**Product:** a hot-pluggable optical transceiver, 100 Gb/s, short reach, with an MPO fibre port.

**Who needs it**
- Data-centre operators linking switches and servers over up to 100 m of OM4 ribbon fibre. Technicians swap modules live, from a crowded aisle.

**Must fit (mm)**
- QSFP cage (SFF-8661): section 18.35 x 8.5 for at least 52.4 from the rear tip. Stop recess at least 10.6 wide and 1.2 deep, its face 4.2 from the tip. Latch shoulders 29.6 ahead of that face.
- Host connector: card 16.4 x 1.0, underside 2.25 above the module's bottom, 38 contacts at 0.8, edge 2.5 behind the stop face.
- MPO plug (IEC 61754-7): sleeve 12.4 x 7.7, needing 12.6 x 7.8 clear to 3.5 deep; ridges 9.54 over a neck of 8.44; fibre face 8.3 behind the catch; spring up to 12 N. The module carries the pins, 0.7 at 4.6; 12 fibres at 0.25.

**Targets**
- Four lanes of 25.78 Gb/s each way; at most 3.5 W at 3.3 V.
- Case 0 to 70 °C, cooled only by the host's heat sink on the top face.
- Radio emissions: CISPR 32 class A in a full switch.
- Released with one hand, without tools, under 30 N, with neighbouring cables plugged in.
- Grip starts at least 35 mm ahead of the port.
- Survives a 90 N pull on the grip; stays latched against 100 N on the body.
- Outside the cage: at most 21 wide and 15 high. Overall length at most 145 mm.
- Mass at most 50 g.
- Port closed against dust until use.

**Volume and cost**
- 200,000 a year.
- Factory cost under $40, of which at most $4 for housing, latch and grip.

**The maker**
- We build optical modules, with bench assembly by hand.
- No tool may have more than two side movements, and nothing may be bent to shape on a finished module.

## Design

**What the cage and the plug leave me**

The cage allows 8.5 mm of height and the plug's sleeve alone takes 7.7. With walls, the port cannot lie inside the cage section. So the module has two zones: a flat body that ends at 53.6 mm from the tip, and a taller nose outside the cage, from 1.4 mm below the label face to 11.9 mm above it. That makes 13.3 mm of the 15 allowed.

The loads are 90 N on the grip, 100 N on the latch shoulders and 12 N from the plug's spring. The last worries me most, because optics aligned to microns sit somewhere behind it.

**Where the optics sit**

I could put the lasers in the nose with the plug's ferrule straight against their lens. That saves a fibre jumper, but the 12 N and every tug on the cable would then reach the lens glue, and the heat would arise outside the host's heat sink. Instead the optical engine sits on the board 26 mm from the tip, and a bought 32.5 mm jumper runs to the port. The port ferrule is glued into a receptacle and the receptacle is bonded to the cover, so plug loads end in metal.

A straight jumper has no length to spare. I therefore let the jumper place the port, within 0.4 mm either way, and bond it there. The ribbon's slack bows at 32 mm radius or more from 0 to 70 °C; a 0.125 mm fibre is then strained at most 0.0625 / 32 = 0.20 %.

The lasers shine upward from the board. Standing them on edge would need a bend in eight 25 Gb/s pairs. A clear moulded block turns the light through 90 degrees instead, 1.95 mm above the board. At 45 degrees polycarbonate reflects totally, so the face needs no mirror coating.

**Housing**

The card is 16.4 wide in a body of 18.35, which leaves 0.98 mm a side for wall and clearance. Cast aluminium wants about 1 mm of wall alone. Milled aluminium would fit and be lighter, but not at $4 for housing, latch and grip. Hot-chamber zinc casts the 0.7 mm rim beside the card, so cover and shell are zinc die castings, nickel plated, with 2.5 degrees of draft inside. The shell needs no slide. The cover needs two, one for each latch groove. Four M1.6 screws close them.

**Latch and grip**

A hinged lever is the obvious alternative. To put the fingers 35 mm ahead of the port it must be that long, and swinging it 30 degrees lifts its end 17.5 mm, beyond the 15 allowed. A straight pull needs no swing.

One strip of half-hard 304, 0.3 thick, forms a collar round the nose and two arms in the cover's side grooves. At rest, a bump on each arm hides behind the latch shoulder. After 2.0 mm of pull its 35 degree flank has lifted the cage's flap flush with the side. A tongue in each arm then meets a block in the cover, and further pull draws the module out.

At 90 N each arm carries 45 N. Beside the window it has 2 x 1.2 x 0.3 = 0.72 mm², so 62.5 MPa. The 0.45 mm joggle at the collar is worse: 45 x 0.45 / 0.0855 mm³ = 237 MPa in bending and 26 MPa in tension. Soft 304 would be past its limit there; half-hard strip is not.

Two coil springs return the slider. They fit between the plug's mouth and the collar's underside, in 2.3 mm of height: 1.5 for the spring, 0.6 for the zinc above its pocket. With 0.25 wire, 17 coils and a mean diameter of 1.25, each gives about 1.03 N/mm. They are 9.0 long free, 7.5 at rest and 5.5 at full stroke, so the pair presses with 3.1 to 7.2 N.

The strip is blanked in a progressive die and closed on a multi-slide, where three dovetails in the collar's seam are staked. The TPU pull tab is then moulded over eight bent barbs. Its rails stand 13.6 apart, so the 12.4 sleeve passes between them.

**Heat**

The host cools the top face, yet the lens covers the tops of the dies. Heat must go down through vias into the board's copper, then up beside the optics; vias and copper aren't in the model yet. Four silicone pads, 3 x 8, join the board to pedestals on the shell. With 80 mm² of contact, 0.75 mm of pad and 6 W/mK, 2.5 W costs 3.9 K across them. A fifth pad, 6 x 4, lies under the dies. I keep it small and squeeze it 15 % against 25 % above, so the board stays pressed on its ledges and the card edge keeps its height.

**Radio noise**

The ribbon needs a hole through the bulkhead. At 3.7 mm wide it cuts off below 150 / 3.7 = 40.5 GHz, above the 25.8 GHz clock. An earthed steel plate behind the port ferrule narrows the way out, and also holds the guide pins. A conductive silicone bead seals the seam along both sides and across the bulkhead; at the rear the castings overlap.

**Bought parts and assembly**

I buy the screws, guide pins, fibre jumper, the driver and amplifier dies, and the laser and photodiode arrays.

1. Glue and wire the dies to the board, then glue on the lens block.
2. Seat the jumper's short ferrule on the lens and press the clip over both.
3. Fit pins, shield plate and receptacle to the long ferrule.
4. Lay the pad and this engine in the cover, bedding the port in conductive epoxy.
5. Close the shell, with its bead and four pads, and drive the screws.
6. Push the finished slider on from the front. Lead-ins spread its arms until they drop into their pockets.
7. Feed the springs through two windows in the collar, so nothing is formed on the module.
8. Stick on the label and fit the dust plug.

**Check against the brief**

- Cage: met. The section runs to 53.6 mm; the stop recess is 16.2 wide and 1.6 deep; the shoulders are 29.6 from the stop.
- Card edge: its outline is met, as dimensioned. The 38 contacts are not drawn yet.
- MPO port: met as dimensioned, but for the latches' fit and the glue. The mouth is 12.78 x 8.0 at its narrowest. The sleeve can go 3.9 deep, or 3.5 with the port bonded 0.4 forward. The fibre face is 8.3 behind the catch. The hooks overlap the plug's ridge by 0.52 a side. The latches span 10.8 under a sleeve of at least 10.85 inside, which is a thin fit: 0.025 a side, so moulding tolerance and side play must be worked out. The spring's 12 N puts only 0.13 MPa on some 94 mm² of glue round the ferrule, but its hold on PPS is to be tested.
- Data rate and reach: to be tested.
- Power: met on the parts' ratings. The dies take 2.26 W, the module 2.5 W.
- Case at 70 °C: to be tested. I estimate the lasers at 82 °C against a limit of 85, which is a thin margin; the sum must be redone with the board's real copper.
- Emissions: to be tested. Beside the latch pockets the bead has only 0.7 mm of land, and the shield plate's ribbon slot stays open, 3.2 mm wide.
- Release: one hand and no tools, met. The 30 N is to be tested; the springs take 7.2 N of it. The bump clears the shoulder only at the end of its stroke, so the stroke's tolerance matters and has to be worked out before release. Access between neighbouring cables is to be tried in a full row of cages.
- Grip reach: met, 43 mm.
- 90 N pull: to be tested. The strip bears a straight pull by the sums above, but the grip pulls 6.2 mm above the arms' middle, and that bending is still to be worked out; the tab's hold on the barbs (90 N / 16 mm² = 5.6 MPa) and the staked seam are unproven.
- 100 N on the latch: met by sum. The flaps bear on about 6.3 mm² of zinc, so 16 MPa against a yield of about 200.
- Size: met. 18.8 x 13.3 outside the cage; 127.4 long, 129.4 with the tab pulled.
- Mass: met, 45 g.
- Dust: to be tested. The plug's flange covers the mouth, but only line to line at its widest, so it must grow into the 0.15 a side that the posts leave. The module is not hermetic.
- Cost: not costed. The $40 and the $4 both need quotes at 200,000 a year before release. The castings, the one-strip latch and the uncoated lens serve it.
- Maker's limits: met for castings and moulds, with two slides at most, and nothing is formed on the module. For the collar it isn't shown: the multi-slide tool must be laid out with no more than two side movements.

I accept two more trade-offs. The bonded port cannot be repaired, and the 0.6 mm of zinc over the spring pockets is as thin as I dare cast.

design.py (build123d, millimetres) builds the pieces and their assembly, and ends with product, the parts list, where each made piece names the folder of its shop programs. Its other words: bodies: what moves as one, the first standing still; joins: how the copies of a body hold; joints: a tree, each at 0 in the pose drawn; loose: taken away before the rest moves; flexible: thin and springy; stops: copies that meet at the end of a range; springs: their two ends; cables: drawn only; order: each copy with the way it comes from, and how far; show: about six seconds of the product at work; stands: false if it is held, hung or bolted down; mounted: what a wall, door or bench holds; part_of: the larger machine; in_place: wound, tied or threaded where it sits; limbs: a latch, tab or flap that bends as part of its piece; yearly: how many are made in a year; spec: the ratings, loads, sizes and flows of such a product; tools: tool points with their payload. Part 1 of 2:

FILE: design.py
"""100G QSFP28 SR4 transceiver.

Module axes: x across, y from the rear tip to the pull tab, z from the label face to the heat sink face."""
from math import radians, tan

from build123d import *


# Outline, SFF-8661
WIDTH, HEIGHT = 18.35, 8.5
HALF = WIDTH / 2
STOP_Y = 4.2
SHOULDER_Y = STOP_Y + 29.6
RECESS_HALF, RECESS_Z = 8.1, 6.9  # takes the cage's stop tab
LIP_HOLE, LIP_HOLE_X, LIP_HOLE_Y = 1.5, 6.0, 2.3

# Castings
DRAFT, EDGE_R, ROOT_R = 2.5, 0.3, 0.4
WALL_END_Y, STEP_Y, BAND_Y, NOSE_Y = 8.2, 53.6, 61.6, 71.0
TONGUE_Y, TONGUE_HALF, TONGUE_T = 2.0, 6.9, 0.7
BAND_Z, HUMP_Z = -1.4, 11.9
HUMP_Y = (53.9, 56.2, 62.4)  # foot, crest and front
LUG_Y, LUG_Z = 64.1, 8.9  # the slider rests against the lugs
NOSE_HALF, NOSE_Z, NOSE_R = 8.2, (-0.8, 10.75), 0.7
REAR_SEAM_Z, SEAM_Z, RAMP_Y = 5.7, 7.2, (26.0, 28.0)
FLOOR_Z, REAR_ROOM_HALF, ROOM_HALF, ROOM_STEP_Y = 0.9, 8.5, 6.9, 29.5
TRACK_GAP, BOARD_PLAY = 0.2, 0.15  # the play takes a card of 1.1
HOLE_Y, HOLE_D = 10.0, 1.4
LABEL_Y, LABEL_SIZE, LABEL_T = 26.0, (14.8, 27.2), 0.1
LABEL_MARGIN, LABEL_DEPTH = 0.75, 0.2

# Screws M1.6 x 6, ISO 7046
SCREW_D, SCREW_PITCH, SCREW_L, HEAD_D, HEAD_H, BOSS_D = 1.6, 0.35, 6.0, 3.0, 1.0, 3.3
TAP_DRILL, TAP_DEPTH, DRILL_DEPTH = 1.25, 3.95, 4.5
BOSS_XY = (7.0, 12.4)
SCREWS = [(s * x, y, boss, boss + 2.6) for x, y, boss in ((*BOSS_XY, REAR_SEAM_Z), (6.6, 56.3, SEAM_Z)) for s in (1, -1)]  # x, y, top of boss and head

# Latch
STROKE, PLAY = 2.0, 0.15
SHEET, BEND_R, COLLAR_R = 0.3, 0.3, 0.6
COLLAR_Y = (62.1, 71.2)
COLLAR_X, COLLAR_TOP_Z, BRIDGE_Z = 8.5, 11.05, BAND_Z + SHEET / 2
JOGGLE, JOGGLE_X = 0.15, 5.7
COLLAR_PATH = [(0, COLLAR_TOP_Z), (COLLAR_X, COLLAR_TOP_Z), (COLLAR_X, BRIDGE_Z + JOGGLE), (JOGGLE_X + 0.6, BRIDGE_Z + JOGGLE), (JOGGLE_X, BRIDGE_Z), (0, BRIDGE_Z)]
COLLAR_TOP_Y, COLLAR_NOTCH_Z = HUMP_Y[2] + 0.3, LUG_Z + 0.2
JIGSAW_Y, JIGSAW_PITCH, JIGSAW_DEPTH, JIGSAW_R, JIGSAW_GAP = 66.9, 2.5, 1.1, 0.2, 0.08
DOVETAIL_NECK, DOVETAIL_HEAD = 1.1, 2.1
DOVETAILS = [(side, JIGSAW_Y + k * JIGSAW_PITCH) for k, side in ((-1, 1), (0, -1), (1, 1))]
STAKE, STAKE_X = (0.35, 0.7, 0.3 * SHEET), 0.5
ARM_X, ARM_SUNK_X, ARM_Z, ARM_H = 8.95, 7.8, 4.2, 5.7
ARM_TOE_IN, ARM_GAP = 1.5, 0.05  # degrees of inward set, which close the gap to the pocket's floor
BUMP_X = HALF + ARM_GAP - SHEET / 2  # the crest then lies flush with the side
ARM_JOGGLE_Y, ARM_RAMP_Y, BUMP_Y = (61.7, 60.8), (38.0, 35.0), (33.7, 31.9, 31.2, 30.5)  # the bump rises at 35 degrees
ARM_PATH = [(COLLAR_X, COLLAR_Y[0] + 1), *zip((COLLAR_X, ARM_X), ARM_JOGGLE_Y), *zip((ARM_X, ARM_SUNK_X), ARM_RAMP_Y),
            *zip((ARM_SUNK_X, BUMP_X, BUMP_X, BUMP_X - 0.65), BUMP_Y)]
GROOVE_X, POCKET_X = ARM_X - SHEET / 2 - PLAY, ARM_SUNK_X - SHEET / 2 - ARM_GAP
BUMP_H, BUMP_SLOT_Y, ARM_END_Y = 2.1, 30.2, SHOULDER_Y + 0.3
POCKET_Y, ARM_WINDOW_Y, ARM_WINDOW_H = 43.9, 51.9, 3.3
PAWL_H, PAWL_Y = 2.3, (39.0, POCKET_Y - STROKE)  # the stop tongue in each arm's window
BARB_W, BARB_REACH = 2.5, 0.95  # eight bent barbs anchor the pull tab
TOP_BARB_X, TOP_BARB_Y, SIDE_BARB_Z, SIDE_BARB_Y = (2.1, 6.25), 74.5, (5.0, 8.6), 73.2
TOP_BARB_PATH = [(COLLAR_Y[1] - 1, COLLAR_TOP_Z), (TOP_BARB_Y, COLLAR_TOP_Z), (TOP_BARB_Y, COLLAR_TOP_Z - BARB_REACH)]
SIDE_BARB_PATH = [(COLLAR_X, COLLAR_Y[1] - 1), (COLLAR_X, SIDE_BARB_Y), (COLLAR_X - BARB_REACH, SIDE_BARB_Y)]
SPRING_X, SPRING_Y, SPRING_Z = 4.05, 62.65, -0.3
SPRING_D, SPRING_WIRE, SPRING_L, SPRING_FREE, SPRING_COILS = 1.5, 0.25, 7.5, 9.0, 17
FINGER_W, NOTCH_W, NOTCH_Y, NUB = 1.1, 1.9, 63.1, (0.8, 0.3)
FINGER_PATH = [(NOTCH_Y, BRIDGE_Z), (SPRING_Y - SHEET / 2, BRIDGE_Z), (SPRING_Y - SHEET / 2, SPRING_Z + 0.7)]
FINGER_TIP_W, FINGER_SLOT_W = 0.5, 0.9  # the tip spans the spring's end coil, and passes a slot in its front seat
WINDOW_Y, WINDOW_SIZE, WINDOW_R = 64.7, (1.8, 2.3), 0.7  # a spring goes in here, bent to R2.5

# Pull tab
POST_X, POST_Y, POST_Z = (6.8, 9.4), (69.4, 74.0), 2.8
RAIL_X, RAIL_W, RAIL_H, RAIL_Z, WAIST_Y = 7.85, 2.1, 3.0, 10.4, 88.0
GRIP_Y, LOOP_Y, GRIP_T, GRIP_RIB = 114.1, 118.5, 1.4, (1.0, 2.0)
ARCH_Y, ARCH_Z = (99.5, 103.0, 109.5, 113.0), 8.2
RAIL_PATH = [(WAIST_Y, RAIL_Z), *zip(ARCH_Y, (RAIL_Z, ARCH_Z, ARCH_Z, RAIL_Z)), (LOOP_Y, RAIL_Z)]
RAIL_BEND_R, BAR_Y, BAR_Z, BAR_RIB = 3.0, 75.2, (9.5, 11.8), (0.9, 0.2)
TAB_ORIGIN = Vector(0, COLLAR_Y[1], sum(SIDE_BARB_Z) / 2)

# Optical port, MPO (IEC 61754-7) with an MT ferrule (IEC 61754-5)
AXIS_Z, FACE_Y = 5.2, 60.5
MOUTH, MOUTH_R, MOUTH_Y, BODY_ROOM_W = (13.3, 8.0), 0.3, 65.5, 12.8  # the mouth clears the standard's 12.6 x 7.8 for the sleeve
SOCKET, SOCKET_LEAD, KEYWAY_W, CATCH_Y, CATCH_GAP = (9.6, 5.1), 0.3, 2.6, 8.3, 8.5
LATCH_T, LATCH_H, LATCH_TIP_Y, HOOK_SWING = 0.6, 2.4, 9.9, 3.4  # the swing lets the plug's ridges of 9.54 pass
LATCH_STEM_T, SLEEVE_Y, LATCH_CHAMFER = 0.85, 6.6, 0.25  # from there on the hooks span 10.8, under the plug's sleeve of 10.85 inside
FLANGE_W, FLANGE_Y, BODY_W, BODY_Y, BODY_H = 13.8, (-1.9, -0.7), 11.5, 6.3, 7.1
FERRULE, FERRULE_FLANGE, SHORT_FERRULE_L = (6.4, 8.0, 2.5), (7.0, 2.0, 3.0), 4.0
PIN_D, PIN_PITCH, PIN_NECK, PIN_OUT, PIN_TAIL = 0.7, 4.6, 0.4, 2.3, 0.6
FIBRES, FIBRE_PITCH, FIBRE_D, RIBBON = 12, 0.25, 0.125, (3.1, 0.3)
# The port is bonded where the straight jumper puts it, within PORT_SET either way. The bond cures at 75 C;
# as the zinc cools, the ribbon gains 0.04 of slack, and bends at R32 or more from 0 to 70 C
PORT_SET, PORT_PLAY, RIBBON_BOW, RIBBON_R = 0.4, 0.1, 0.7, 40
SHIELD, SHIELD_RISE = (11.0, 5.3, 0.3), 1.8
BULKHEAD_Y, PASSAGE_W, PASSAGE_Z = (47.9, 50.9), 3.7, 4.6  # the passage cuts off below 40 GHz

# Dust plug
PLUG_FLANGE, PLUG_BODY = (13.3, 1.5, 8.4), (9.1, 9.5, 5.0)
PLUG_RIB_X, PLUG_RIB_R, PLUG_RIB_H = 3.1, 0.5, 0.3  # the socket squeezes each rib by 0.2
PLUG_GRIP, PLUG_BAR, PLUG_L = (6.4, 8.4, 3.4), (11.0, 2.3, 6.6), 9.6

# Board; card edge to SFF-8661
CARD_W, CARD_T, CARD_Y, CARD_Z = 16.4, 1.0, STOP_Y - 2.5, 2.25
BOARD_TOP, BEVEL_ANGLE, BEVEL_DEPTH = CARD_Z + CARD_T, 30, 0.35
BOARD_HALF, BOARD_STEP_Y, BOARD_END_Y, BOARD_NOTCH_R = 6.5, 28.8, 47.0, 1.9
LEDGES = [(7.8, WALL_END_Y + 0.8), (7.8, 23.5), (6.2, 36.0), (6.2, 45.4)]  # carry the board's margins

# Optical engine
ARRAY_X, ARRAY_Y, ARRAY = 1.0, 25.7, (1.6, 0.8, 0.25)
DIE_X, DIE, DIE_GAP = 1.5, (2.2, 2.0, 0.25), 0.15  # each array lies against its die, and is bonded straight to it
DIE_Y = ARRAY_Y - ARRAY[1] / 2 - DIE_GAP - DIE[1] / 2
CHANNEL_X = [s * (ARRAY_X + (k - 1.5) * FIBRE_PITCH) for s in (1, -1) for k in range(4)]
LENS_Y, LENS_W, LENS_H, LENS_WALL, LENS_ROOM_H = (20.0, 28.0), 10.0, 3.4, 1.05, 0.6
DIE_LENS, FIBRE_LENS, FIBRE_GAP = (0.22, 0.035), (0.3, 0.025), 0.55  # radius and rise; they image a core of 0.04
BEAM_Z = AXIS_Z - BOARD_TOP
CLIP_T, CLIP_R, CLIP_W, CLIP_FORK = 0.2, 0.8, 6.8, 3.8
CLIP_BITE = 0.25
CLIP_Y = (LENS_Y[0], LENS_Y[1] + SHORT_FERRULE_L)
CLIP_FORK_Y = CLIP_Y[1] - 2
CLIP_LEG = [(0.3, 0.6), (-CLIP_BITE, 1.45), (0.8, 3.75)]  # outward and up, from lead-in to back
CLIP_PATH = [(CLIP_Y[0] - out, z) for out, z in CLIP_LEG] + [(CLIP_Y[1] + out, z) for out, z in CLIP_LEG[::-1]]

# Thermal pads of 6 W/mK, squeezed 15% under the board and 25% on it, and seam gasket, squeezed 25%
PAD, PAD_SEAT_L, PAD_SEAT_Z = (6.0, 4.0, 1.0), 15.0, 1.4
SINK_PAD, PEDESTAL_Z = (3.0, 8.0, 1.0), 4.0
SINK_PADS = [(s * x, y) for x, y in ((6.7, 23.2), (5.15, 33.0)) for s in (1, -1)]  # beside the lens and beside the inner ferrule
GASKET_D, GASKET_X, GASKET_Y, GASKET_R, GASKET_GROOVE = 0.7, 7.2, (30.0, sum(BULKHEAD_Y) / 2), 1.0, (0.9, 0.53)
GASKET_PATH = [(-GASKET_X, GASKET_Y[0]), (-GASKET_X, GASKET_Y[1]), (GASKET_X, GASKET_Y[1]), (GASKET_X, GASKET_Y[0])]


def block(width, y0, y1, z0, z1, x=0, r=0.5, draft=DRAFT, end_r=0):
    """A rounded rectangle at z0 that narrows by its draft toward z1, where end_r rounds its edges."""
    with BuildPart() as part:
        with BuildSketch(Plane.XY.offset(z0)), Locations((x, (y0 + y1) / 2)):
            Rectangle(width, y1 - y0)
        extrude(amount=z1 - z0, taper=draft)
        if r:
            fillet(part.edges().group_by(Axis.Z)[1], r)
        if end_r:
            fillet(part.edges().group_by(Axis.Z)[-1 if z1 > z0 else 0], end_r)
    return part.part


def peg(d, x, y, z0, z1):
    """A drafted boss or core pin, d across at z0."""
    with BuildPart() as part:
        with BuildSketch(Plane.XY.offset(z0)), Locations((x, y)):
            Circle(d / 2)
        extrude(amount=z1 - z0, taper=DRAFT)
    return part.part


def bar(width, height, y0, y1, x=0, z=0, r=0, draft=0):
    """A rectangle across the port's axis at y0 that narrows by its draft toward y1."""
    with BuildPart() as part:
        with BuildSketch(Plane.XZ.offset(-y0)), Locations((x, z)):
            Rectangle(width, height)
        extrude(amount=y0 - y1, taper=draft)
        if r:
            fillet(part.edges().group_by(Axis.Y)[1], r)
    return part.part


def across(points, width, x=0):
    """A side outline (y, z), extruded across the module."""
    with BuildPart() as part:
        with BuildSketch(Plane.YZ.offset(x)):
            add(Face(Wire.make_polygon(points)))
        extrude(amount=width / 2, both=True)
    return part.part


def bent(path, thickness, radius, plane, width):
    """Strip that follows a centre line in the plane, with that inside radius at each corner."""
    with BuildPart() as part:
        with BuildSketch(plane):
            with BuildLine():
                FilletPolyline(*path, radius=radius + thickness / 2)
            trace(line_width=thickness)
        extrude(amount=width / 2, both=True)
    return part.part


def both(shape):
    """A shape and its twin on the other side."""
    return [shape, shape.mirror(Plane.YZ)]


def lean(height):
    """How far an end face leans over its height."""
    return height * tan(radians(1))


def mouth():
    """Room for the sleeve of an MPO plug; it is widest at the seam."""
    ends = [(MOUTH[0] / 2 - abs(z - SEAM_Z) * tan(radians(DRAFT)), z) for z in (AXIS_Z - MOUTH[1] / 2, SEAM_Z, AXIS_Z + MOUTH[1] / 2)]
    with BuildPart() as part:
        with BuildSketch(Plane.XZ.offset(-MOUTH_Y)) as section:
            Polygon(*ends, *[(-x, z) for x, z in ends[::-1]], align=None)
            fillet(section.vertices().filter_by(lambda v: abs(v.Y - SEAM_Z) > 1), MOUTH_R)
        extrude(amount=-15)
    return part.part


def cover_casting():
    groove_z = ARM_Z - ARM_H / 2 - PLAY
    with BuildPart() as cover:
        add(across([(WALL_END_Y, 0), (STEP_Y, 0), (STEP_Y, BAND_Z), (BAND_Y, BAND_Z), (BAND_Y, SEAM_Z), (RAMP_Y[1], SEAM_Z),
                    (RAMP_Y[0], REAR_SEAM_Z), (WALL_END_Y + lean(REAR_SEAM_Z), REAR_SEAM_Z), (WALL_END_Y, TONGUE_T)], WIDTH))
        fillet(cover.edges().group_by(Axis.Z)[0] + cover.edges().filter_by(Axis.Y).filter_by_position(Axis.Z, -0.1, 0.1), EDGE_R)
        with BuildSketch() as tongue:
            with Locations((0, WALL_END_Y)):
                Rectangle(2 * TONGUE_HALF, WALL_END_Y - TONGUE_Y, align=(Align.CENTER, Align.MAX))
                Rectangle(WIDTH - 1, 1, align=(Align.CENTER, Align.MIN))
            fillet(tongue.vertices().filter_by(lambda v: abs(v.X) < TONGUE_HALF + 0.1), 0.5)
        extrude(amount=TONGUE_T)
        # nose, which the slider's collar wraps
        add(bar(2 * NOSE_HALF, 14, BAND_Y, NOSE_Y, z=NOSE_Z[0] + 7, r=NOSE_R)
            & across([(BAND_Y, BAND_Z), (NOSE_Y, BAND_Z), (NOSE_Y, TONGUE_T), (NOSE_Y - lean(SEAM_Z), SEAM_Z), (BAND_Y, SEAM_Z)], WIDTH))
        # rooms for board, ferrule, receptacle and plug
        flange, bed = [FACE_Y + y for y in FLANGE_Y], AXIS_Z - BODY_H / 2 - PORT_PLAY
        rooms = [block(2 * REAR_ROOM_HALF + 0.1, 0, ROOM_STEP_Y, SEAM_Z, FLOOR_Z, r=0.8, end_r=ROOT_R),
                 block(2 * ROOM_HALF, RAMP_Y[0], BULKHEAD_Y[0], SEAM_Z, FLOOR_Z, r=0.8, end_r=ROOT_R),
                 block(2 * ROOM_HALF, BULKHEAD_Y[1], flange[0] + 1, SEAM_Z, bed, r=0.8, end_r=ROOT_R),
                 block(BODY_ROOM_W, flange[0], MOUTH_Y + 1, SEAM_Z, bed),
                 block(PASSAGE_W, BULKHEAD_Y[0] - 1, BULKHEAD_Y[1] + 1, SEAM_Z, PASSAGE_Z), mouth()]
        add(rooms, mode=Mode.SUBTRACT)
        # rear bulkhead, board ledges, seat of the pad, tapped bosses, and the slot for the receptacle's flange
        add(block(WIDTH - 1, WALL_END_Y + 0.1, WALL_END_Y + 3, FLOOR_Z, CARD_Z - TRACK_GAP, r=0))
        for x, y in LEDGES:
            add(both(block(1.8, y - 0.7, y + 1.1, FLOOR_Z, CARD_Z, x=x, r=0.3)))
        add(block(WIDTH - 1, DIE_Y - PAD_SEAT_L / 2, DIE_Y + PAD_SEAT_L / 2, FLOOR_Z, PAD_SEAT_Z, r=0))
        for x, y, top, _ in SCREWS:
            add(peg(BOSS_D + 2 * (top - FLOOR_Z) * tan(radians(DRAFT)), x, y, FLOOR_Z, top))
        add(block(FLANGE_W + 0.8, flange[0] - PORT_SET - 0.3, flange[1] + PORT_SET + 0.3, SEAM_Z, bed, r=0.3), mode=Mode.SUBTRACT)
        # arm grooves; the cage's flap catches on the shoulder behind the deep pocket, the stop tongue on the block before it
        for x, y0, y1 in ((NOSE_HALF, ARM_JOGGLE_Y[1] - 0.4, BAND_Y + 1), (GROOVE_X, POCKET_Y, BAND_Y), (POCKET_X, SHOULDER_Y, POCKET_Y)):
            add(both(block(2, y0, y1, groove_z, HEIGHT, x=x + 1, r=0, draft=0)), mode=Mode.SUBTRACT)
        shoulders = cover.edges().filter_by(Axis.Z).filter_by_position(Axis.Y, SHOULDER_Y - 0.1, SHOULDER_Y + 0.1).sort_by(Axis.X)
        chamfer([shoulders[0], shoulders[-1]], 0.3)
        add(both(bar(2, BUMP_H + 0.5, BUMP_SLOT_Y, SHOULDER_Y, x=POCKET_X + 1, z=ARM_Z)), mode=Mode.SUBTRACT)
        add(both(bar(1, ARM_WINDOW_H - 0.5, POCKET_Y, ARM_WINDOW_Y - 0.4, x=HALF - 0.5, z=ARM_Z)))
        # lead-ins, as high as the grooves, that spread the arms over the nose and over the blocks
        for x, y, depth in ((NOSE_HALF, NOSE_Y, 0.9), (HALF, ARM_WINDOW_Y - 0.4, 0.4)):
            with BuildSketch(Plane.XY.offset(ARM_Z), mode=Mode.PRIVATE) as wedge:
                Polygon((x - depth, y), (x, y - 1.5 * depth), (x, y), align=None)
            add(both(extrude(wedge.sketch, amount=ARM_Z - groove_z, both=True, mode=Mode.PRIVATE)), mode=Mode.SUBTRACT)
        # spring pockets, and the slots by which the slider's fingers enter them
        for width, end in ((SPRING_D + 0.35, SPRING_Y + SPRING_L), (FINGER_SLOT_W, NOSE_Y + 1)):
            add(both(block(width, BAND_Y, end, NOSE_Z[0], SPRING_Z + SPRING_D / 2 + PLAY, x=SPRING_X, r=0)), mode=Mode.SUBTRACT)
        # label recess and blind hole
        w, length = (v + 2 * LABEL_MARGIN for v in LABEL_SIZE)
        add(block(w, LABEL_Y - length / 2, LABEL_Y + length / 2, 0, LABEL_DEPTH, r=1.3, draft=20), mode=Mode.SUBTRACT)
        add(peg(HOLE_D, 0, HOLE_Y, 0, 1.2), mode=Mode.SUBTRACT)
    return cover.part


def make_cover():
    with BuildPart() as cover:
        add(cover_casting())
        with Locations(*[(x, y, top) for x, y, top, _ in SCREWS]):
            CounterBoreHole(TAP_DRILL / 2, SCREW_D / 2, TAP_DEPTH, DRILL_DEPTH)
    return cover.part

def make_shell():
    foot, crest, front = HUMP_Y
    with BuildPart() as shell:
        add(across([(0, REAR_SEAM_Z), (RAMP_Y[0], REAR_SEAM_Z), (RAMP_Y[1], SEAM_Z), (front, SEAM_Z), (front, HEIGHT), (0, HEIGHT)], WIDTH))
        fillet(shell.edges().filter_by(Axis.Z).group_by(Axis.Y)[0], 0.4)
        # hump, side lugs and the roof of the nose
        add(block(WIDTH, foot - 2, front, HEIGHT, HUMP_Z, r=0)
            & across([(foot, HEIGHT), (front, HEIGHT), (front, HUMP_Z - 1.2), (front - 1.5, HUMP_Z), (crest, HUMP_Z)], WIDTH))
        add(block(WIDTH, front - 1, LUG_Y, SEAM_Z, LUG_Z, r=0, draft=0))
        add(bar(2 * NOSE_HALF, 14, front - 1, NOSE_Y, z=NOSE_Z[1] - 7, r=NOSE_R)
            & across([(front - 1, SEAM_Z), (NOSE_Y, SEAM_Z), (NOSE_Y - lean(4), SEAM_Z + 4), (front - 1, SEAM_Z + 4)], WIDTH))
        # stop recess and the two square holes of the lip
        add(block(2 * RECESS_HALF, -1, STOP_Y, HEIGHT, RECESS_Z, r=0.4, draft=0), mode=Mode.SUBTRACT)
        add(both(block(LIP_HOLE, LIP_HOLE_Y, LIP_HOLE_Y + LIP_HOLE, RECESS_Z, REAR_SEAM_Z, x=LIP_HOLE_X, r=0.2)), mode=Mode.SUBTRACT)
        # skirt inside the cover's walls, rear bulkhead and room over the board
        add(block(2 * REAR_ROOM_HALF - 0.3, BOSS_XY[1] + 2.2, RAMP_Y[0] - 0.5, REAR_SEAM_Z, REAR_SEAM_Z - 1))
        add(block(2 * REAR_ROOM_HALF - 1.8, BOSS_XY[1] + 1.9, RAMP_Y[1] + 1, REAR_SEAM_Z - 1, SEAM_Z, end_r=ROOT_R), mode=Mode.SUBTRACT)
        add(block(2 * BOSS_XY[0] - BOSS_D, WALL_END_Y + 2, BOSS_XY[1] + 3, REAR_SEAM_Z, SEAM_Z, end_r=ROOT_R), mode=Mode.SUBTRACT)
        add(block(2 * REAR_ROOM_HALF - 0.3, WALL_END_Y + 0.2, WALL_END_Y + 1.6, REAR_SEAM_Z, BOARD_TOP + BOARD_PLAY, r=0.3))
        # pedestals that take the engine's heat and press the board on its ledges, and keepers over the board's end
        with BuildPart() as pedestals:
            add(block(WIDTH, BOSS_XY[1], STEP_Y, SEAM_Z, HEIGHT, r=0))
            for x, y in SINK_PADS:
                add(block(SINK_PAD[0] - 0.1, y - SINK_PAD[1] / 2, y + SINK_PAD[1] / 2, SEAM_Z, PEDESTAL_Z, x=x))
            roof = pedestals.faces().filter_by(Plane.XY).group_by(Axis.Z)[1][0]
            fillet(roof.inner_wires().edges(), EDGE_R)
        x, y = LEDGES[-1]
        add(both(block(1.3, y - 0.8, y + 1.2, SEAM_Z, BOARD_TOP + BOARD_PLAY, x=x - 0.05, r=0.3)))
        # rooms for receptacle and plug
        flange, roof = [FACE_Y + y for y in FLANGE_Y], AXIS_Z + BODY_H / 2 + PORT_PLAY
        rooms = [block(9, foot, flange[0], SEAM_Z, SEAM_Z + 0.4), block(8.6, crest - 0.4, flange[1], SEAM_Z, roof),
                 block(FLANGE_W + 0.5, flange[0] - PORT_SET - 0.1, flange[1] + PORT_SET + 0.1, SEAM_Z, roof, r=0.3),
                 block(BODY_ROOM_W, flange[0], MOUTH_Y + 0.8, SEAM_Z, roof, end_r=ROOT_R), mouth()]
        add(rooms, mode=Mode.SUBTRACT)
        # gasket groove and countersunk screw holes
        width, depth = GASKET_GROOVE
        add(bent(GASKET_PATH, width, GASKET_R - width / 2, Plane.XY.offset(SEAM_Z), 2 * depth), mode=Mode.SUBTRACT)
        for x, y, _, head in SCREWS:
            add(Pos(x, y, head) * screw_seat(), mode=Mode.SUBTRACT)
    return shell.part


def screw_seat():
    with BuildPart() as seat:
        with BuildSketch(Plane.XZ):
            Polygon((0, -3), (0.9, -3), (0.9, 0.1 - HEAD_H), (HEAD_D / 2 + 0.1, -0.2), (HEAD_D / 2 + 0.2, 2.5), (0, 2.5), align=None)
        revolve(axis=Axis.Z)
    return seat.part


def jigsaw():
    """The seam of the collar (x, y): three dovetails, to either side in turn."""
    line = [(0, COLLAR_Y[0] - 1)]
    for side, y in DOVETAILS:
        x = side * JIGSAW_DEPTH
        line += [(0, y - DOVETAIL_NECK / 2), (x, y - DOVETAIL_HEAD / 2), (x, y + DOVETAIL_HEAD / 2), (0, y + DOVETAIL_NECK / 2)]
    return line + [(0, COLLAR_Y[1] + 1)]


def make_slider():
    y0, y1 = COLLAR_Y
    top = ARM_Z + ARM_H / 2
    with BuildPart() as slider:
        add(both(bent(COLLAR_PATH, SHEET, COLLAR_R, Plane.XZ.offset(-(y0 + y1) / 2), y1 - y0)))
        add(bent(jigsaw(), JIGSAW_GAP, JIGSAW_R, Plane.XY.offset(BRIDGE_Z), 1), mode=Mode.SUBTRACT)
        add(across([(y0, top), (LUG_Y, top), (LUG_Y, COLLAR_NOTCH_Z), (COLLAR_TOP_Y, COLLAR_NOTCH_Z), (COLLAR_TOP_Y, HUMP_Z), (y0, HUMP_Z)], WIDTH), mode=Mode.SUBTRACT)
        # windows, notches with the fingers that the springs press on, and the nubs of the front edge
        with BuildSketch(Plane.XY.offset(BRIDGE_Z)):
            for x in (SPRING_X, -SPRING_X):
                with Locations((x, WINDOW_Y)):
                    RectangleRounded(*WINDOW_SIZE, WINDOW_R)
                with Locations((x, NOTCH_Y - 1)):
                    RectangleRounded(NOTCH_W, 2, 0.2)
        extrude(amount=SHEET, both=True, mode=Mode.SUBTRACT)
        with BuildPart(mode=Mode.PRIVATE) as finger:
            add(bent(FINGER_PATH, SHEET, BEND_R, Plane.YZ.offset(SPRING_X), FINGER_W))
            taper = [(FINGER_W / 2, NOTCH_Y), (FINGER_TIP_W / 2, SPRING_Y + 0.05), (FINGER_TIP_W / 2, y0)]
            with BuildSketch(), Locations((SPRING_X, 0)):
                Polygon(*taper[::-1], *[(-x, y) for x, y in taper], align=None)
            extrude(amount=2, both=True, mode=Mode.INTERSECT)
        add(both(finger.part))
        add(both(block(NUB[0], y1 - 1, y1 + NUB[1], BAND_Z, BAND_Z + SHEET, x=SPRING_X, r=0.15, draft=0)))
        # arms, each with a window, a stop tongue and the bump that lifts the cage's flap
        with BuildPart(mode=Mode.PRIVATE) as arm:
            add(bent(ARM_PATH, SHEET, BEND_R, Plane.XY.offset(ARM_Z), ARM_H))
            for side in (1, -1):
                add(bar(4, 3, BUMP_SLOT_Y - 1, ARM_END_Y, x=ARM_X, z=ARM_Z + side * (BUMP_H / 2 + 1.5)), mode=Mode.SUBTRACT)
            add(bar(2, ARM_WINDOW_H, PAWL_Y[0], ARM_WINDOW_Y, x=ARM_X, z=ARM_Z), mode=Mode.SUBTRACT)
            add(bar(SHEET, PAWL_H, *PAWL_Y, x=ARM_X, z=ARM_Z))
        add(both(arm.part))
        # barbs, which stand across the pull inside the pull tab
        for x, z in zip(TOP_BARB_X, SIDE_BARB_Z):
            add(both(bent(TOP_BARB_PATH, SHEET, BEND_R, Plane.YZ.offset(x), BARB_W)))
            add(both(bent(SIDE_BARB_PATH, SHEET, BEND_R, Plane.XY.offset(z), BARB_W)))
        # each dovetail is staked against the mandrel that the collar is closed on, so the inside stays flat
        width, length, depth = STAKE
        for side, y in DOVETAILS:
            add(block(width + 2 * depth, y - length / 2 - depth, y + length / 2 + depth, BAND_Z, BAND_Z + depth, x=side * STAKE_X, r=0, draft=45), mode=Mode.SUBTRACT)
    return slider.part


def pull_tab_outside():
    """The pull tab before the slider takes its room."""
    top = RAIL_Z + RAIL_H / 2
    with BuildPart() as tab:
        # rail: it narrows from the post to the waist, then arches before the grip
        with BuildSketch(Plane.XZ.offset(-POST_Y[1] + 1)), Locations((sum(POST_X) / 2, RAIL_Z - 0.3)):
            RectangleRounded(POST_X[1] - POST_X[0] - 0.2, RAIL_H + 0.4, 0.6)
        with BuildSketch(Plane.XZ.offset(-WAIST_Y)) as waist, Locations((RAIL_X, RAIL_Z)):
            RectangleRounded(RAIL_W, RAIL_H, 0.6)
        loft()
        with BuildLine(Plane.YZ.offset(RAIL_X)) as path:
            FilletPolyline(*RAIL_PATH, radius=RAIL_BEND_R)
        sweep(waist.sketch, path.line)
        with BuildPart() as post:
            for z in (POST_Z, top):
                add(block(POST_X[1] - POST_X[0], *POST_Y, RAIL_Z, z, x=sum(POST_X) / 2, r=0.6, draft=1))
            fillet(post.edges().group_by(Axis.Z)[0], 0.4)
        mirror(about=Plane.YZ)
        # rim and web of the grip
        revolve(waist.sketch.moved(Pos(0, LOOP_Y - WAIST_Y)), Axis((0, LOOP_Y, 0), (0, 0, 1)), 180)
        with BuildSketch(Plane.XY.offset(RAIL_Z)):
            with Locations((0, LOOP_Y)):
                Circle(RAIL_X)
                Rectangle(2 * RAIL_X, 8, align=(Align.CENTER, Align.MAX))
            with Locations((0, GRIP_Y)):
                RectangleRounded(2 * RAIL_X - RAIL_W + 0.2, 12, 1.2, align=(Align.CENTER, Align.MAX), mode=Mode.SUBTRACT)
                with Locations((0, -1.2)):
                    Rectangle(WIDTH, 12, align=(Align.CENTER, Align.MAX), mode=Mode.SUBTRACT)
        extrude(amount=GRIP_T / 2, both=True)
        with BuildSketch(Plane.YZ), Locations((GRIP_Y + GRIP_RIB[0] / 2 - 0.1, RAIL_Z)):
            RectangleRounded(*GRIP_RIB, 0.3)
        extrude(amount=RAIL_X, both=True)
        # cross bar between the posts, with a rib along its front
        with BuildSketch(Plane.XY.offset(BAR_Z[0])):
            with Locations((0, COLLAR_Y[1])):
                Rectangle(2 * RAIL_X, BAR_Y + 3 - COLLAR_Y[1], align=(Align.CENTER, Align.MIN))
            with Locations((0, BAR_Y)):
                RectangleRounded(2 * POST_X[0] + 0.2, 12, 3, align=(Align.CENTER, Align.MIN), mode=Mode.SUBTRACT)
        extrude(amount=BAR_Z[1] - BAR_Z[0])
        add(block(2 * POST_X[0] - 0.2, POST_Y[0], BAR_Y - BAR_RIB[0], BAR_Z[0], BAR_Z[0] + BAR_RIB[1], r=0.8, draft=20), mode=Mode.SUBTRACT)
    return tab.part


def collar_room():
    """What the pull tab leaves free between its posts."""
    return bar(2 * COLLAR_X + SHEET, 20, *COLLAR_Y, z=AXIS_Z)


def make_pull_tab():
    """Origin: on the collar's front edge, between its side barbs."""
    with BuildPart() as tab, Locations(-TAB_ORIGIN):
        add(pull_tab_outside())
        add([collar_room(), make_slider()], mode=Mode.SUBTRACT)
    return tab.part


def make_spring():
    with BuildPart() as spring:
        with BuildSketch():
            Circle(SPRING_D / 2)
            Circle(SPRING_D / 2 - SPRING_WIRE, mode=Mode.SUBTRACT)
        extrude(amount=SPRING_L)
    return spring.part


def make_receptacle():
    """Origin: the middle of the ferrule's face."""
    back, floor = FLANGE_Y
    inner, outer, hook = SOCKET[0] / 2, SOCKET[0] / 2 + LATCH_T, CATCH_GAP / 2
    snout = FERRULE_FLANGE[1] - FERRULE[1]  # the ferrule's flange lies on it
    with BuildPart() as port:
        add(bar(FLANGE_W, BODY_H, back, floor, r=0.5))
        add(bar(BODY_W, BODY_H, floor, BODY_Y, r=0.6, draft=0.6))
        add(bar(CATCH_GAP - 0.1, 4.6, back, snout, r=0.5, draft=0.6))
        add(bar(FERRULE[0] + 0.25, FERRULE[2] + 0.25, snout, floor, draft=0.55), mode=Mode.SUBTRACT)
        # socket with its lead-in, and the keyway, which the shell's roof closes
        add(bar(SOCKET[0] + 0.15, SOCKET[1] + 0.15, BODY_Y, floor, r=0.3, draft=0.6), mode=Mode.SUBTRACT)
        chamfer(port.faces().sort_by(Axis.Y)[-1].inner_wires().edges(), SOCKET_LEAD)
        add(bar(KEYWAY_W + 0.15, BODY_H, BODY_Y, floor, z=BODY_H / 2, draft=0.6), mode=Mode.SUBTRACT)
        add(bar(FLANGE_W, LATCH_H + 2.15, BODY_Y, floor, draft=0.6), mode=Mode.SUBTRACT)
        # latches, with windows behind their hooks
        latch = across([(floor, -LATCH_H / 2), (LATCH_TIP_Y, 0.11 - LATCH_H / 2), (LATCH_TIP_Y, LATCH_H / 2 - 0.11), (floor, LATCH_H / 2)], FLANGE_W)
        with BuildSketch():
            Polygon((inner + 0.1, floor), (inner + 0.1 + LATCH_STEM_T, floor), (inner + LATCH_STEM_T, SLEEVE_Y - 0.4), (outer, SLEEVE_Y),
                    (outer - 0.03, LATCH_TIP_Y - LATCH_CHAMFER), (outer - 0.03 - LATCH_CHAMFER, LATCH_TIP_Y), (inner + 0.1, LATCH_TIP_Y),
                    (hook, CATCH_Y + 0.5), (hook, CATCH_Y + 0.1), (inner, CATCH_Y - 0.1), align=None)
        add(both(extrude(amount=LATCH_H, both=True, mode=Mode.PRIVATE) & latch))
        add(both(bar(inner + 0.1 - hook, LATCH_H, back, floor, x=(inner + 0.1 + hook) / 2)), mode=Mode.SUBTRACT)
    return port.part


def fibre_row(y0, y1):
    with BuildPart() as row:
        with BuildSketch(Plane.XZ.offset(-y0)), GridLocations(FIBRE_PITCH, 0, FIBRES, 1):
            Circle(FIBRE_D / 2)
        extrude(amount=y0 - y1)
    return row.part


def make_ferrule(length=FERRULE[1]):
    """Origin: the middle of its face, which looks along +y."""
    width, _, height = FERRULE
    with BuildPart() as ferrule:
        add(bar(width, height, 0, -length))
        add(bar(FERRULE_FLANGE[0], FERRULE_FLANGE[2], FERRULE_FLANGE[1] - length, -length))
        with BuildSketch(Plane.XZ), GridLocations(PIN_PITCH, 0, 2, 1):
            Circle(PIN_D / 2)
        extrude(amount=length, mode=Mode.SUBTRACT)
        add([bar(*RIBBON, -length, -2), fibre_row(-2, 0)], mode=Mode.SUBTRACT)
    return ferrule.part


def make_ribbon():
    """Origin: the face of the inner ferrule."""
    length = FACE_Y - LENS_Y[1]
    y0, y1 = SHORT_FERRULE_L + 2.4, length - FERRULE[1] - 2.4
    path = [(2, 0), (y0, 0), ((y0 + y1) / 2, RIBBON_BOW), (y1, 0), (length - 2, 0)]
    with BuildPart() as ribbon:
        add([bent(path, RIBBON[1], RIBBON_R, Plane.YZ, RIBBON[0]), fibre_row(0, 2), fibre_row(length - 2, length)])
    return ribbon.part


def make_guide_pin():
    """Origin: on its axis, at the ferrule's face."""
    r, neck, y0, y1 = PIN_D / 2, PIN_NECK / 2, -FERRULE[1] - SHIELD[2] - 0.05, -FERRULE[1]
    with BuildPart() as pin:
        with BuildSketch():
            Polygon((0, y0 - PIN_TAIL), (r, y0 - PIN_TAIL), (r, y0), (neck, y0), (neck, y1), (r, y1), (r, PIN_OUT - 0.4), (0.15, PIN_OUT), (0, PIN_OUT), align=None)
        revolve(axis=Axis.Y)
    return pin.part


def shield_slots():
    """x, width and depth past the axis of the slots for the pins' necks and the ribbon."""
    return [(x, PIN_NECK + 0.05, PIN_NECK / 2) for x in (PIN_PITCH / 2, -PIN_PITCH / 2)] + [(0, RIBBON[0] + 0.1, 0.4)]


def make_shield_plate():
    """Origin: on the port's axis; its +y edge stands in the bond on the cover."""
    with BuildPart() as plate:
        with BuildSketch():
            with Locations((0, SHIELD[1] / 2 - SHIELD_RISE)):
                RectangleRounded(*SHIELD[:2], 0.4)
            for x, width, depth in shield_slots():
                with Locations((x, depth)):
                    RectangleRounded(width, SHIELD[1], 0.2, align=(Align.CENTER, Align.MAX), mode=Mode.SUBTRACT)
        extrude(amount=SHIELD[2])
    return plate.part


def make_lens_block():
    """It stands on z = 0, the top of the board."""
    y0, y1 = LENS_Y
    web = LENS_ROOM_H + LENS_WALL
    with BuildPart() as lens:
        add(block(LENS_W, y0 - 0.8, y1 + 1, 0, LENS_H, draft=1) & bar(LENS_W, 2 * LENS_H, 0, y1))
        add(block(CLIP_W + 0.3, y0 - 3, y0 + lean(LENS_H), LENS_H, 0, r=0, draft=1), mode=Mode.SUBTRACT)  # seat of the clip
        add(block(LENS_W - 2 * LENS_WALL, y0 + LENS_WALL, y1 - LENS_WALL, 0, LENS_ROOM_H), mode=Mode.SUBTRACT)
        # the 45 degree face turns the light toward the ferrule
        add(across([(y0 + LENS_WALL + 0.1, web), (ARRAY_Y + web - BEAM_Z, web), (ARRAY_Y + LENS_H - BEAM_Z, LENS_H), (y0 + LENS_WALL + 0.05, LENS_H)], LENS_W - 2.4), mode=Mode.SUBTRACT)
        add(bar(3.4, 0.6, y1, y1 - FIBRE_GAP, z=BEAM_Z, r=0.2), mode=Mode.SUBTRACT)
        with Locations(*[(x, ARRAY_Y, LENS_ROOM_H + DIE_LENS[0] - DIE_LENS[1]) for x in CHANNEL_X]):
            Sphere(DIE_LENS[0])
        with Locations(*[(x, y1 - FIBRE_GAP - FIBRE_LENS[0] + FIBRE_LENS[1], BEAM_Z) for x in CHANNEL_X]):
            Sphere(FIBRE_LENS[0], rotation=(90, 0, 0))
        with BuildSketch(Plane.XZ.offset(-y1)), Locations((PIN_PITCH / 2, BEAM_Z), (-PIN_PITCH / 2, BEAM_Z)):
            Circle(PIN_D / 2 - 0.005)
        extrude(amount=-1.4)
        chamfer(lens.edges().group_by(Axis.Y)[-1], 0.12)
    return lens.part


def make_ferrule_clip():
    with BuildPart() as clip:
        add(bent(CLIP_PATH, CLIP_T, CLIP_R, Plane.YZ, CLIP_W))
        add(block(CLIP_FORK, CLIP_FORK_Y, CLIP_Y[1] + 3, 0, 5, draft=0), mode=Mode.SUBTRACT)
    return clip.part

def board_outline():
    """Two notches sit round the rear bosses and take the connector's push."""
    with BuildSketch() as outline:
        Polygon((0, CARD_Y), (CARD_W / 2 - 0.4, CARD_Y), (CARD_W / 2, CARD_Y + 0.4), (CARD_W / 2, BOARD_STEP_Y - 1.7),
                (BOARD_HALF, BOARD_STEP_Y), (BOARD_HALF, BOARD_END_Y), (0, BOARD_END_Y), align=None)
        with Locations((BOSS_XY[0] + 2, BOSS_XY[1])):
            SlotCenterToCenter(4, 2 * BOARD_NOTCH_R, mode=Mode.SUBTRACT)
        fillet(outline.vertices().filter_by(lambda v: v.X > 1 and v.Y > BOARD_STEP_Y - 0.1), 0.6)
        mirror(about=Plane.YZ)
    return outline.sketch


def make_board():
    with BuildPart() as board:
        extrude(board_outline(), amount=CARD_T, dir=(0, 0, 1))
        rise = BEVEL_DEPTH * tan(radians(BEVEL_ANGLE))
        for z, way in ((0, 1), (CARD_T, -1)):
            add(across([(CARD_Y, z), (CARD_Y + BEVEL_DEPTH, z), (CARD_Y, z + way * rise)], CARD_W), mode=Mode.SUBTRACT)
    return board.part


def make_chip(size):
    with BuildPart() as chip:
        Box(*size, align=(Align.CENTER, Align.CENTER, Align.MIN))
    return chip.part


def make_thermal_pad(size=PAD):
    width, length, thickness = size
    return block(width, -length / 2, length / 2, 0, thickness, draft=0)


def make_gasket():
    """One bead along both sides and across the bulkhead."""
    with BuildPart() as gasket:
        with BuildLine() as path:
            FilletPolyline(*GASKET_PATH, radius=GASKET_R)
        with BuildSketch(Plane.XZ.offset(-GASKET_Y[0])), Locations((-GASKET_X, 0)):
            Circle(GASKET_D / 2)
        sweep(path=path.line)
    return gasket.part


def label_outline():
    """Corners x, y and radius; one is clipped."""
    x, y = LABEL_SIZE[0] / 2, LABEL_SIZE[1] / 2
    return [(-x, -y, 1.5), (x - 3, -y, 0.5), (x, 1.5 - y, 0.5), (x, y, 0.8), (-x, y, 0.8)]


def make_label():
    with BuildPart() as label:
        with BuildSketch() as outline:
            Polygon(*[p[:2] for p in label_outline()], align=None)
            for x, y, r in label_outline():
                fillet(outline.vertices().sort_by_distance((x, y))[0], r)
        extrude(amount=LABEL_T)
    return label.part


def make_dust_plug():
    """Origin: the middle of the face that lies on the nose."""
    neck, flare, thick = PLUG_GRIP
    bar_y = PLUG_L - PLUG_BAR[1]
    with BuildPart() as plug:
        add(bar(PLUG_FLANGE[0], PLUG_FLANGE[2], 0, PLUG_FLANGE[1], r=0.7))
        fillet(plug.edges().group_by(Axis.Y)[-1], 0.6)
        with BuildPart() as root:
            add(bar(neck + 0.4, thick + 2.4, 0, PLUG_FLANGE[1] + 0.7, r=0.9))
            fillet(root.edges().group_by(Axis.Y)[-1], 0.6)
        with BuildPart() as grip:
            with BuildSketch() as outline:
                Polygon((-neck / 2, 0), (neck / 2, 0), (neck / 2, 3.6), (flare / 2, bar_y + 0.5), (-flare / 2, bar_y + 0.5), (-neck / 2, 3.6), align=None)
                fillet(outline.vertices().group_by(Axis.Y)[1], 3)
            extrude(amount=thick / 2, both=True)
            fillet(grip.edges().filter_by(Plane.XY).filter_by(Axis.X, reverse=True), 0.6)
        with BuildPart() as end:
            add(bar(PLUG_BAR[0], PLUG_BAR[2], bar_y, PLUG_L, r=1.5))
            fillet(end.edges().filter_by(Plane.XZ), 0.5)
        # hollow stem, with four ribs that grip in the socket
        add(bar(PLUG_BODY[0], PLUG_BODY[2], 0, -PLUG_BODY[1], r=0.8))
        chamfer(plug.edges().group_by(Axis.Y)[0], 0.3)
        with BuildPart():
            with BuildSketch(Plane.XZ), GridLocations(2 * PLUG_RIB_X, PLUG_BODY[2] + 2 * (PLUG_RIB_H - PLUG_RIB_R), 2, 2):
                Circle(PLUG_RIB_R)
            ribs = extrude(amount=PLUG_BODY[1] - 0.4)
            fillet(ribs.edges().group_by(Axis.Y)[0], 0.4)
        add(bar(PLUG_BODY[0] - 2.3, PLUG_BODY[2] - 2.3, -PLUG_BODY[1], -1, r=0.6, draft=1), mode=Mode.SUBTRACT)
    return plug.part


def make_screw():
    """Origin: the middle of the head's top."""
    r = SCREW_D / 2
    with BuildPart() as screw:
        with BuildSketch(Plane.XZ):
            Polygon((0, -SCREW_L), (r - 0.2, -SCREW_L), (r, 0.2 - SCREW_L), (r, -HEAD_H), (HEAD_D / 2, HEAD_D / 2 - r - HEAD_H), (HEAD_D / 2, 0), (0, 0), align=None)
        revolve(axis=Axis.Z)
        with BuildSketch():
            Rectangle(1.6, 0.4)
            Rectangle(0.4, 1.6)
        extrude(amount=-0.6, mode=Mode.SUBTRACT)
    return screw.part


POSE = Location((0, 0, HUMP_Z), (0, 180, 0))
ON_BOARD, PORT = POSE * Pos(0, 0, BOARD_TOP), POSE * Pos(0, FACE_Y, AXIS_Z)

if __name__ == "__main__":
    spring, screw, pin, sink_pad = make_spring(), make_screw(), make_guide_pin(), make_thermal_pad(SINK_PAD)
    assembly = Compound(children=[
        POSE * make_cover(),  # Cover-1
        POSE * make_shell(),  # Shell-1
        *[POSE * Pos(x, y, head) * screw for x, y, _, head in SCREWS],  # Screw
        POSE * make_slider(),  # Latch slider-1
        POSE * Pos(TAB_ORIGIN) * make_pull_tab(),  # Pull tab-1
        *[POSE * Location((x, SPRING_Y, SPRING_Z), (-90, 0, 0)) * spring for x in (SPRING_X, -SPRING_X)],  # Return spring
        POSE * Pos(0, 0, CARD_Z) * make_board(),  # Circuit board-1
        ON_BOARD * Pos(DIE_X, DIE_Y) * make_chip(DIE),  # Laser driver-1
        ON_BOARD * Pos(-DIE_X, DIE_Y) * make_chip(DIE),  # Receiver amplifier-1
        ON_BOARD * Pos(ARRAY_X, ARRAY_Y) * make_chip(ARRAY),  # Laser array-1
        ON_BOARD * Pos(-ARRAY_X, ARRAY_Y) * make_chip(ARRAY),
        ON_BOARD * make_lens_block(),  # Lens block-1
        ON_BOARD * make_ferrule_clip(),  # Ferrule clip-1
        PORT * make_ferrule(),  # MT ferrule-1
        POSE * Location((0, LENS_Y[1], AXIS_Z), (0, 0, 180)) * make_ferrule(SHORT_FERRULE_L),  # Short MT ferrule-1
        POSE * Pos(0, LENS_Y[1], AXIS_Z) * make_ribbon(),  # Fibre ribbon-1
        *[PORT * Pos(x, 0) * pin for x in (PIN_PITCH / 2, -PIN_PITCH / 2)],  # Guide pin
        PORT * Location((0, -FERRULE[1] - SHIELD[2], 0), (-90, 0, 0)) * make_shield_plate(),  # Shield plate-1
        PORT * make_receptacle(),  # MPO receptacle-1
        POSE * Pos(0, DIE_Y, PAD_SEAT_Z) * make_thermal_pad(),  # Thermal pad-1
        *[POSE * Pos(x, y, PEDESTAL_Z - SINK_PAD[2]) * sink_pad for x, y in SINK_PADS],  # Sink pad
        POSE * Pos(0, 0, SEAM_Z + GASKET_GROOVE[1] / 2) * make_gasket(),  # EMI gasket-1
        POSE * Pos(0, LABEL_Y, LABEL_DEPTH - LABEL_T) * make_label(),  # Label-1
        POSE * Pos(0, NOSE_Y, AXIS_Z) * make_dust_plug(),  # Dust plug-1
    ])


def at(x, y, z):
    return [-x, y, HUMP_Z - z]


TOP, UNDER, FRONT = [0, 0, -1], [0, 0, 1], [0, 1, 0]
CHIPS = ["Laser driver-1", "Receiver amplifier-1", "Laser array-1", "Photodiode array-1"]
TOP_PADS = [f"Sink pad-{n}" for n in (1, 2, 3, 4)]
JUMPER = "MT fibre jumper, 12 x bend-insensitive OM4, 32.5 long"

product = {
    "name": "100G QSFP28 SR4 transceiver",
    "yearly": 200000,
    "pieces": {
        "Cover": {"folder": "cover", "material": "zinc", "finish": "#6f6b62 nickel"},
        "Shell": {"folder": "shell", "material": "zinc", "finish": "#6f6b62 nickel"},
        "Screw": {"bought": "countersunk screw M1.6 x 6, cross recess, ISO 7046, with locking patch", "material": "stainless steel 304", "finish": "stainless steel",
                  "threads": [{"male": True, "d": SCREW_D, "pitch": SCREW_PITCH, "from": [0, 0, -HEAD_H], "to": [0, 0, -SCREW_L]}]},
        "Latch slider": {"folder": "latch_slider", "material": "stainless steel 304", "finish": "#85817a stainless steel", "flexible": True},
        "Pull tab": {"folder": "pull_tab", "material": "TPU", "finish": "#b99c7e plastic"},
        "Return spring": {"folder": "return_spring", "material": "stainless steel 304", "finish": "#4a4844 stainless steel"},
        "Circuit board": {"folder": "circuit_board", "material": "FR4", "finish": "#1d4a30 plastic"},
        "Laser driver": {"bought": "4 x 25 Gb/s laser driver die with retimer, 1.2 W", "material": "silicon", "finish": "dark grey plastic", "grams": 0.003},
        "Receiver amplifier": {"bought": "4 x 25 Gb/s transimpedance amplifier die with retimer, 1 W", "material": "silicon", "finish": "dark grey plastic", "grams": 0.003},
        "Laser array": {"bought": "VCSEL array 1 x 4 on a submount, 850 nm, 0.06 W", "material": "ceramic", "finish": "gold", "grams": 0.001},
        "Photodiode array": {"bought": "PIN photodiode array 1 x 4 on a submount, 850 nm", "material": "ceramic", "finish": "gold", "grams": 0.001},
        "Lens block": {"folder": "lens_block", "material": "PC", "finish": "clear"},
        # the clip presses the inner ferrule on the lens with 3 N; the shell's roof, 0.1 above it, keeps it on
        "Ferrule clip": {"folder": "ferrule_clip", "material": "stainless spring steel 301", "finish": "stainless steel", "flexible": True},
        "MT ferrule": {"bought": JUMPER, "material": "PPS-GF40", "finish": "dark grey plastic", "grams": 0.25},
        "Short MT ferrule": {"bought": JUMPER, "material": "PPS-GF40", "finish": "dark grey plastic", "grams": 0.13},
        "Fibre ribbon": {"bought": JUMPER, "material": "glass", "finish": "#58c8c8 plastic", "grams": 0.04},
        "Guide pin": {"bought": "MT guide pin 0.7, grooved", "material": "stainless steel 303", "finish": "stainless steel"},
        "Shield plate": {"folder": "shield_plate", "material": "stainless steel 304", "finish": "stainless steel"},
        "MPO receptacle": {"folder": "mpo_receptacle", "material": "PBT-GF30 V0", "finish": "black plastic"},
        "Thermal pad": {"folder": "thermal_pad", "material": "silicone", "finish": "#a9bfd4 rubber"},
        "Sink pad": {"folder": "sink_pad", "material": "silicone", "finish": "#a9bfd4 rubber"},
        "EMI gasket": {"folder": "emi_gasket", "material": "silicone", "finish": "dark grey rubber"},
        "Label": {"folder": "label", "material": "PET", "finish": "white plastic"},
        "Dust plug": {"folder": "dust_plug", "material": "rubber EPDM", "finish": "black rubber"},
    },
    "bodies": {"module": ["Cover-1"], "slider": ["Latch slider-1", "Pull tab-1"], "plug": ["Dust plug-1"]},
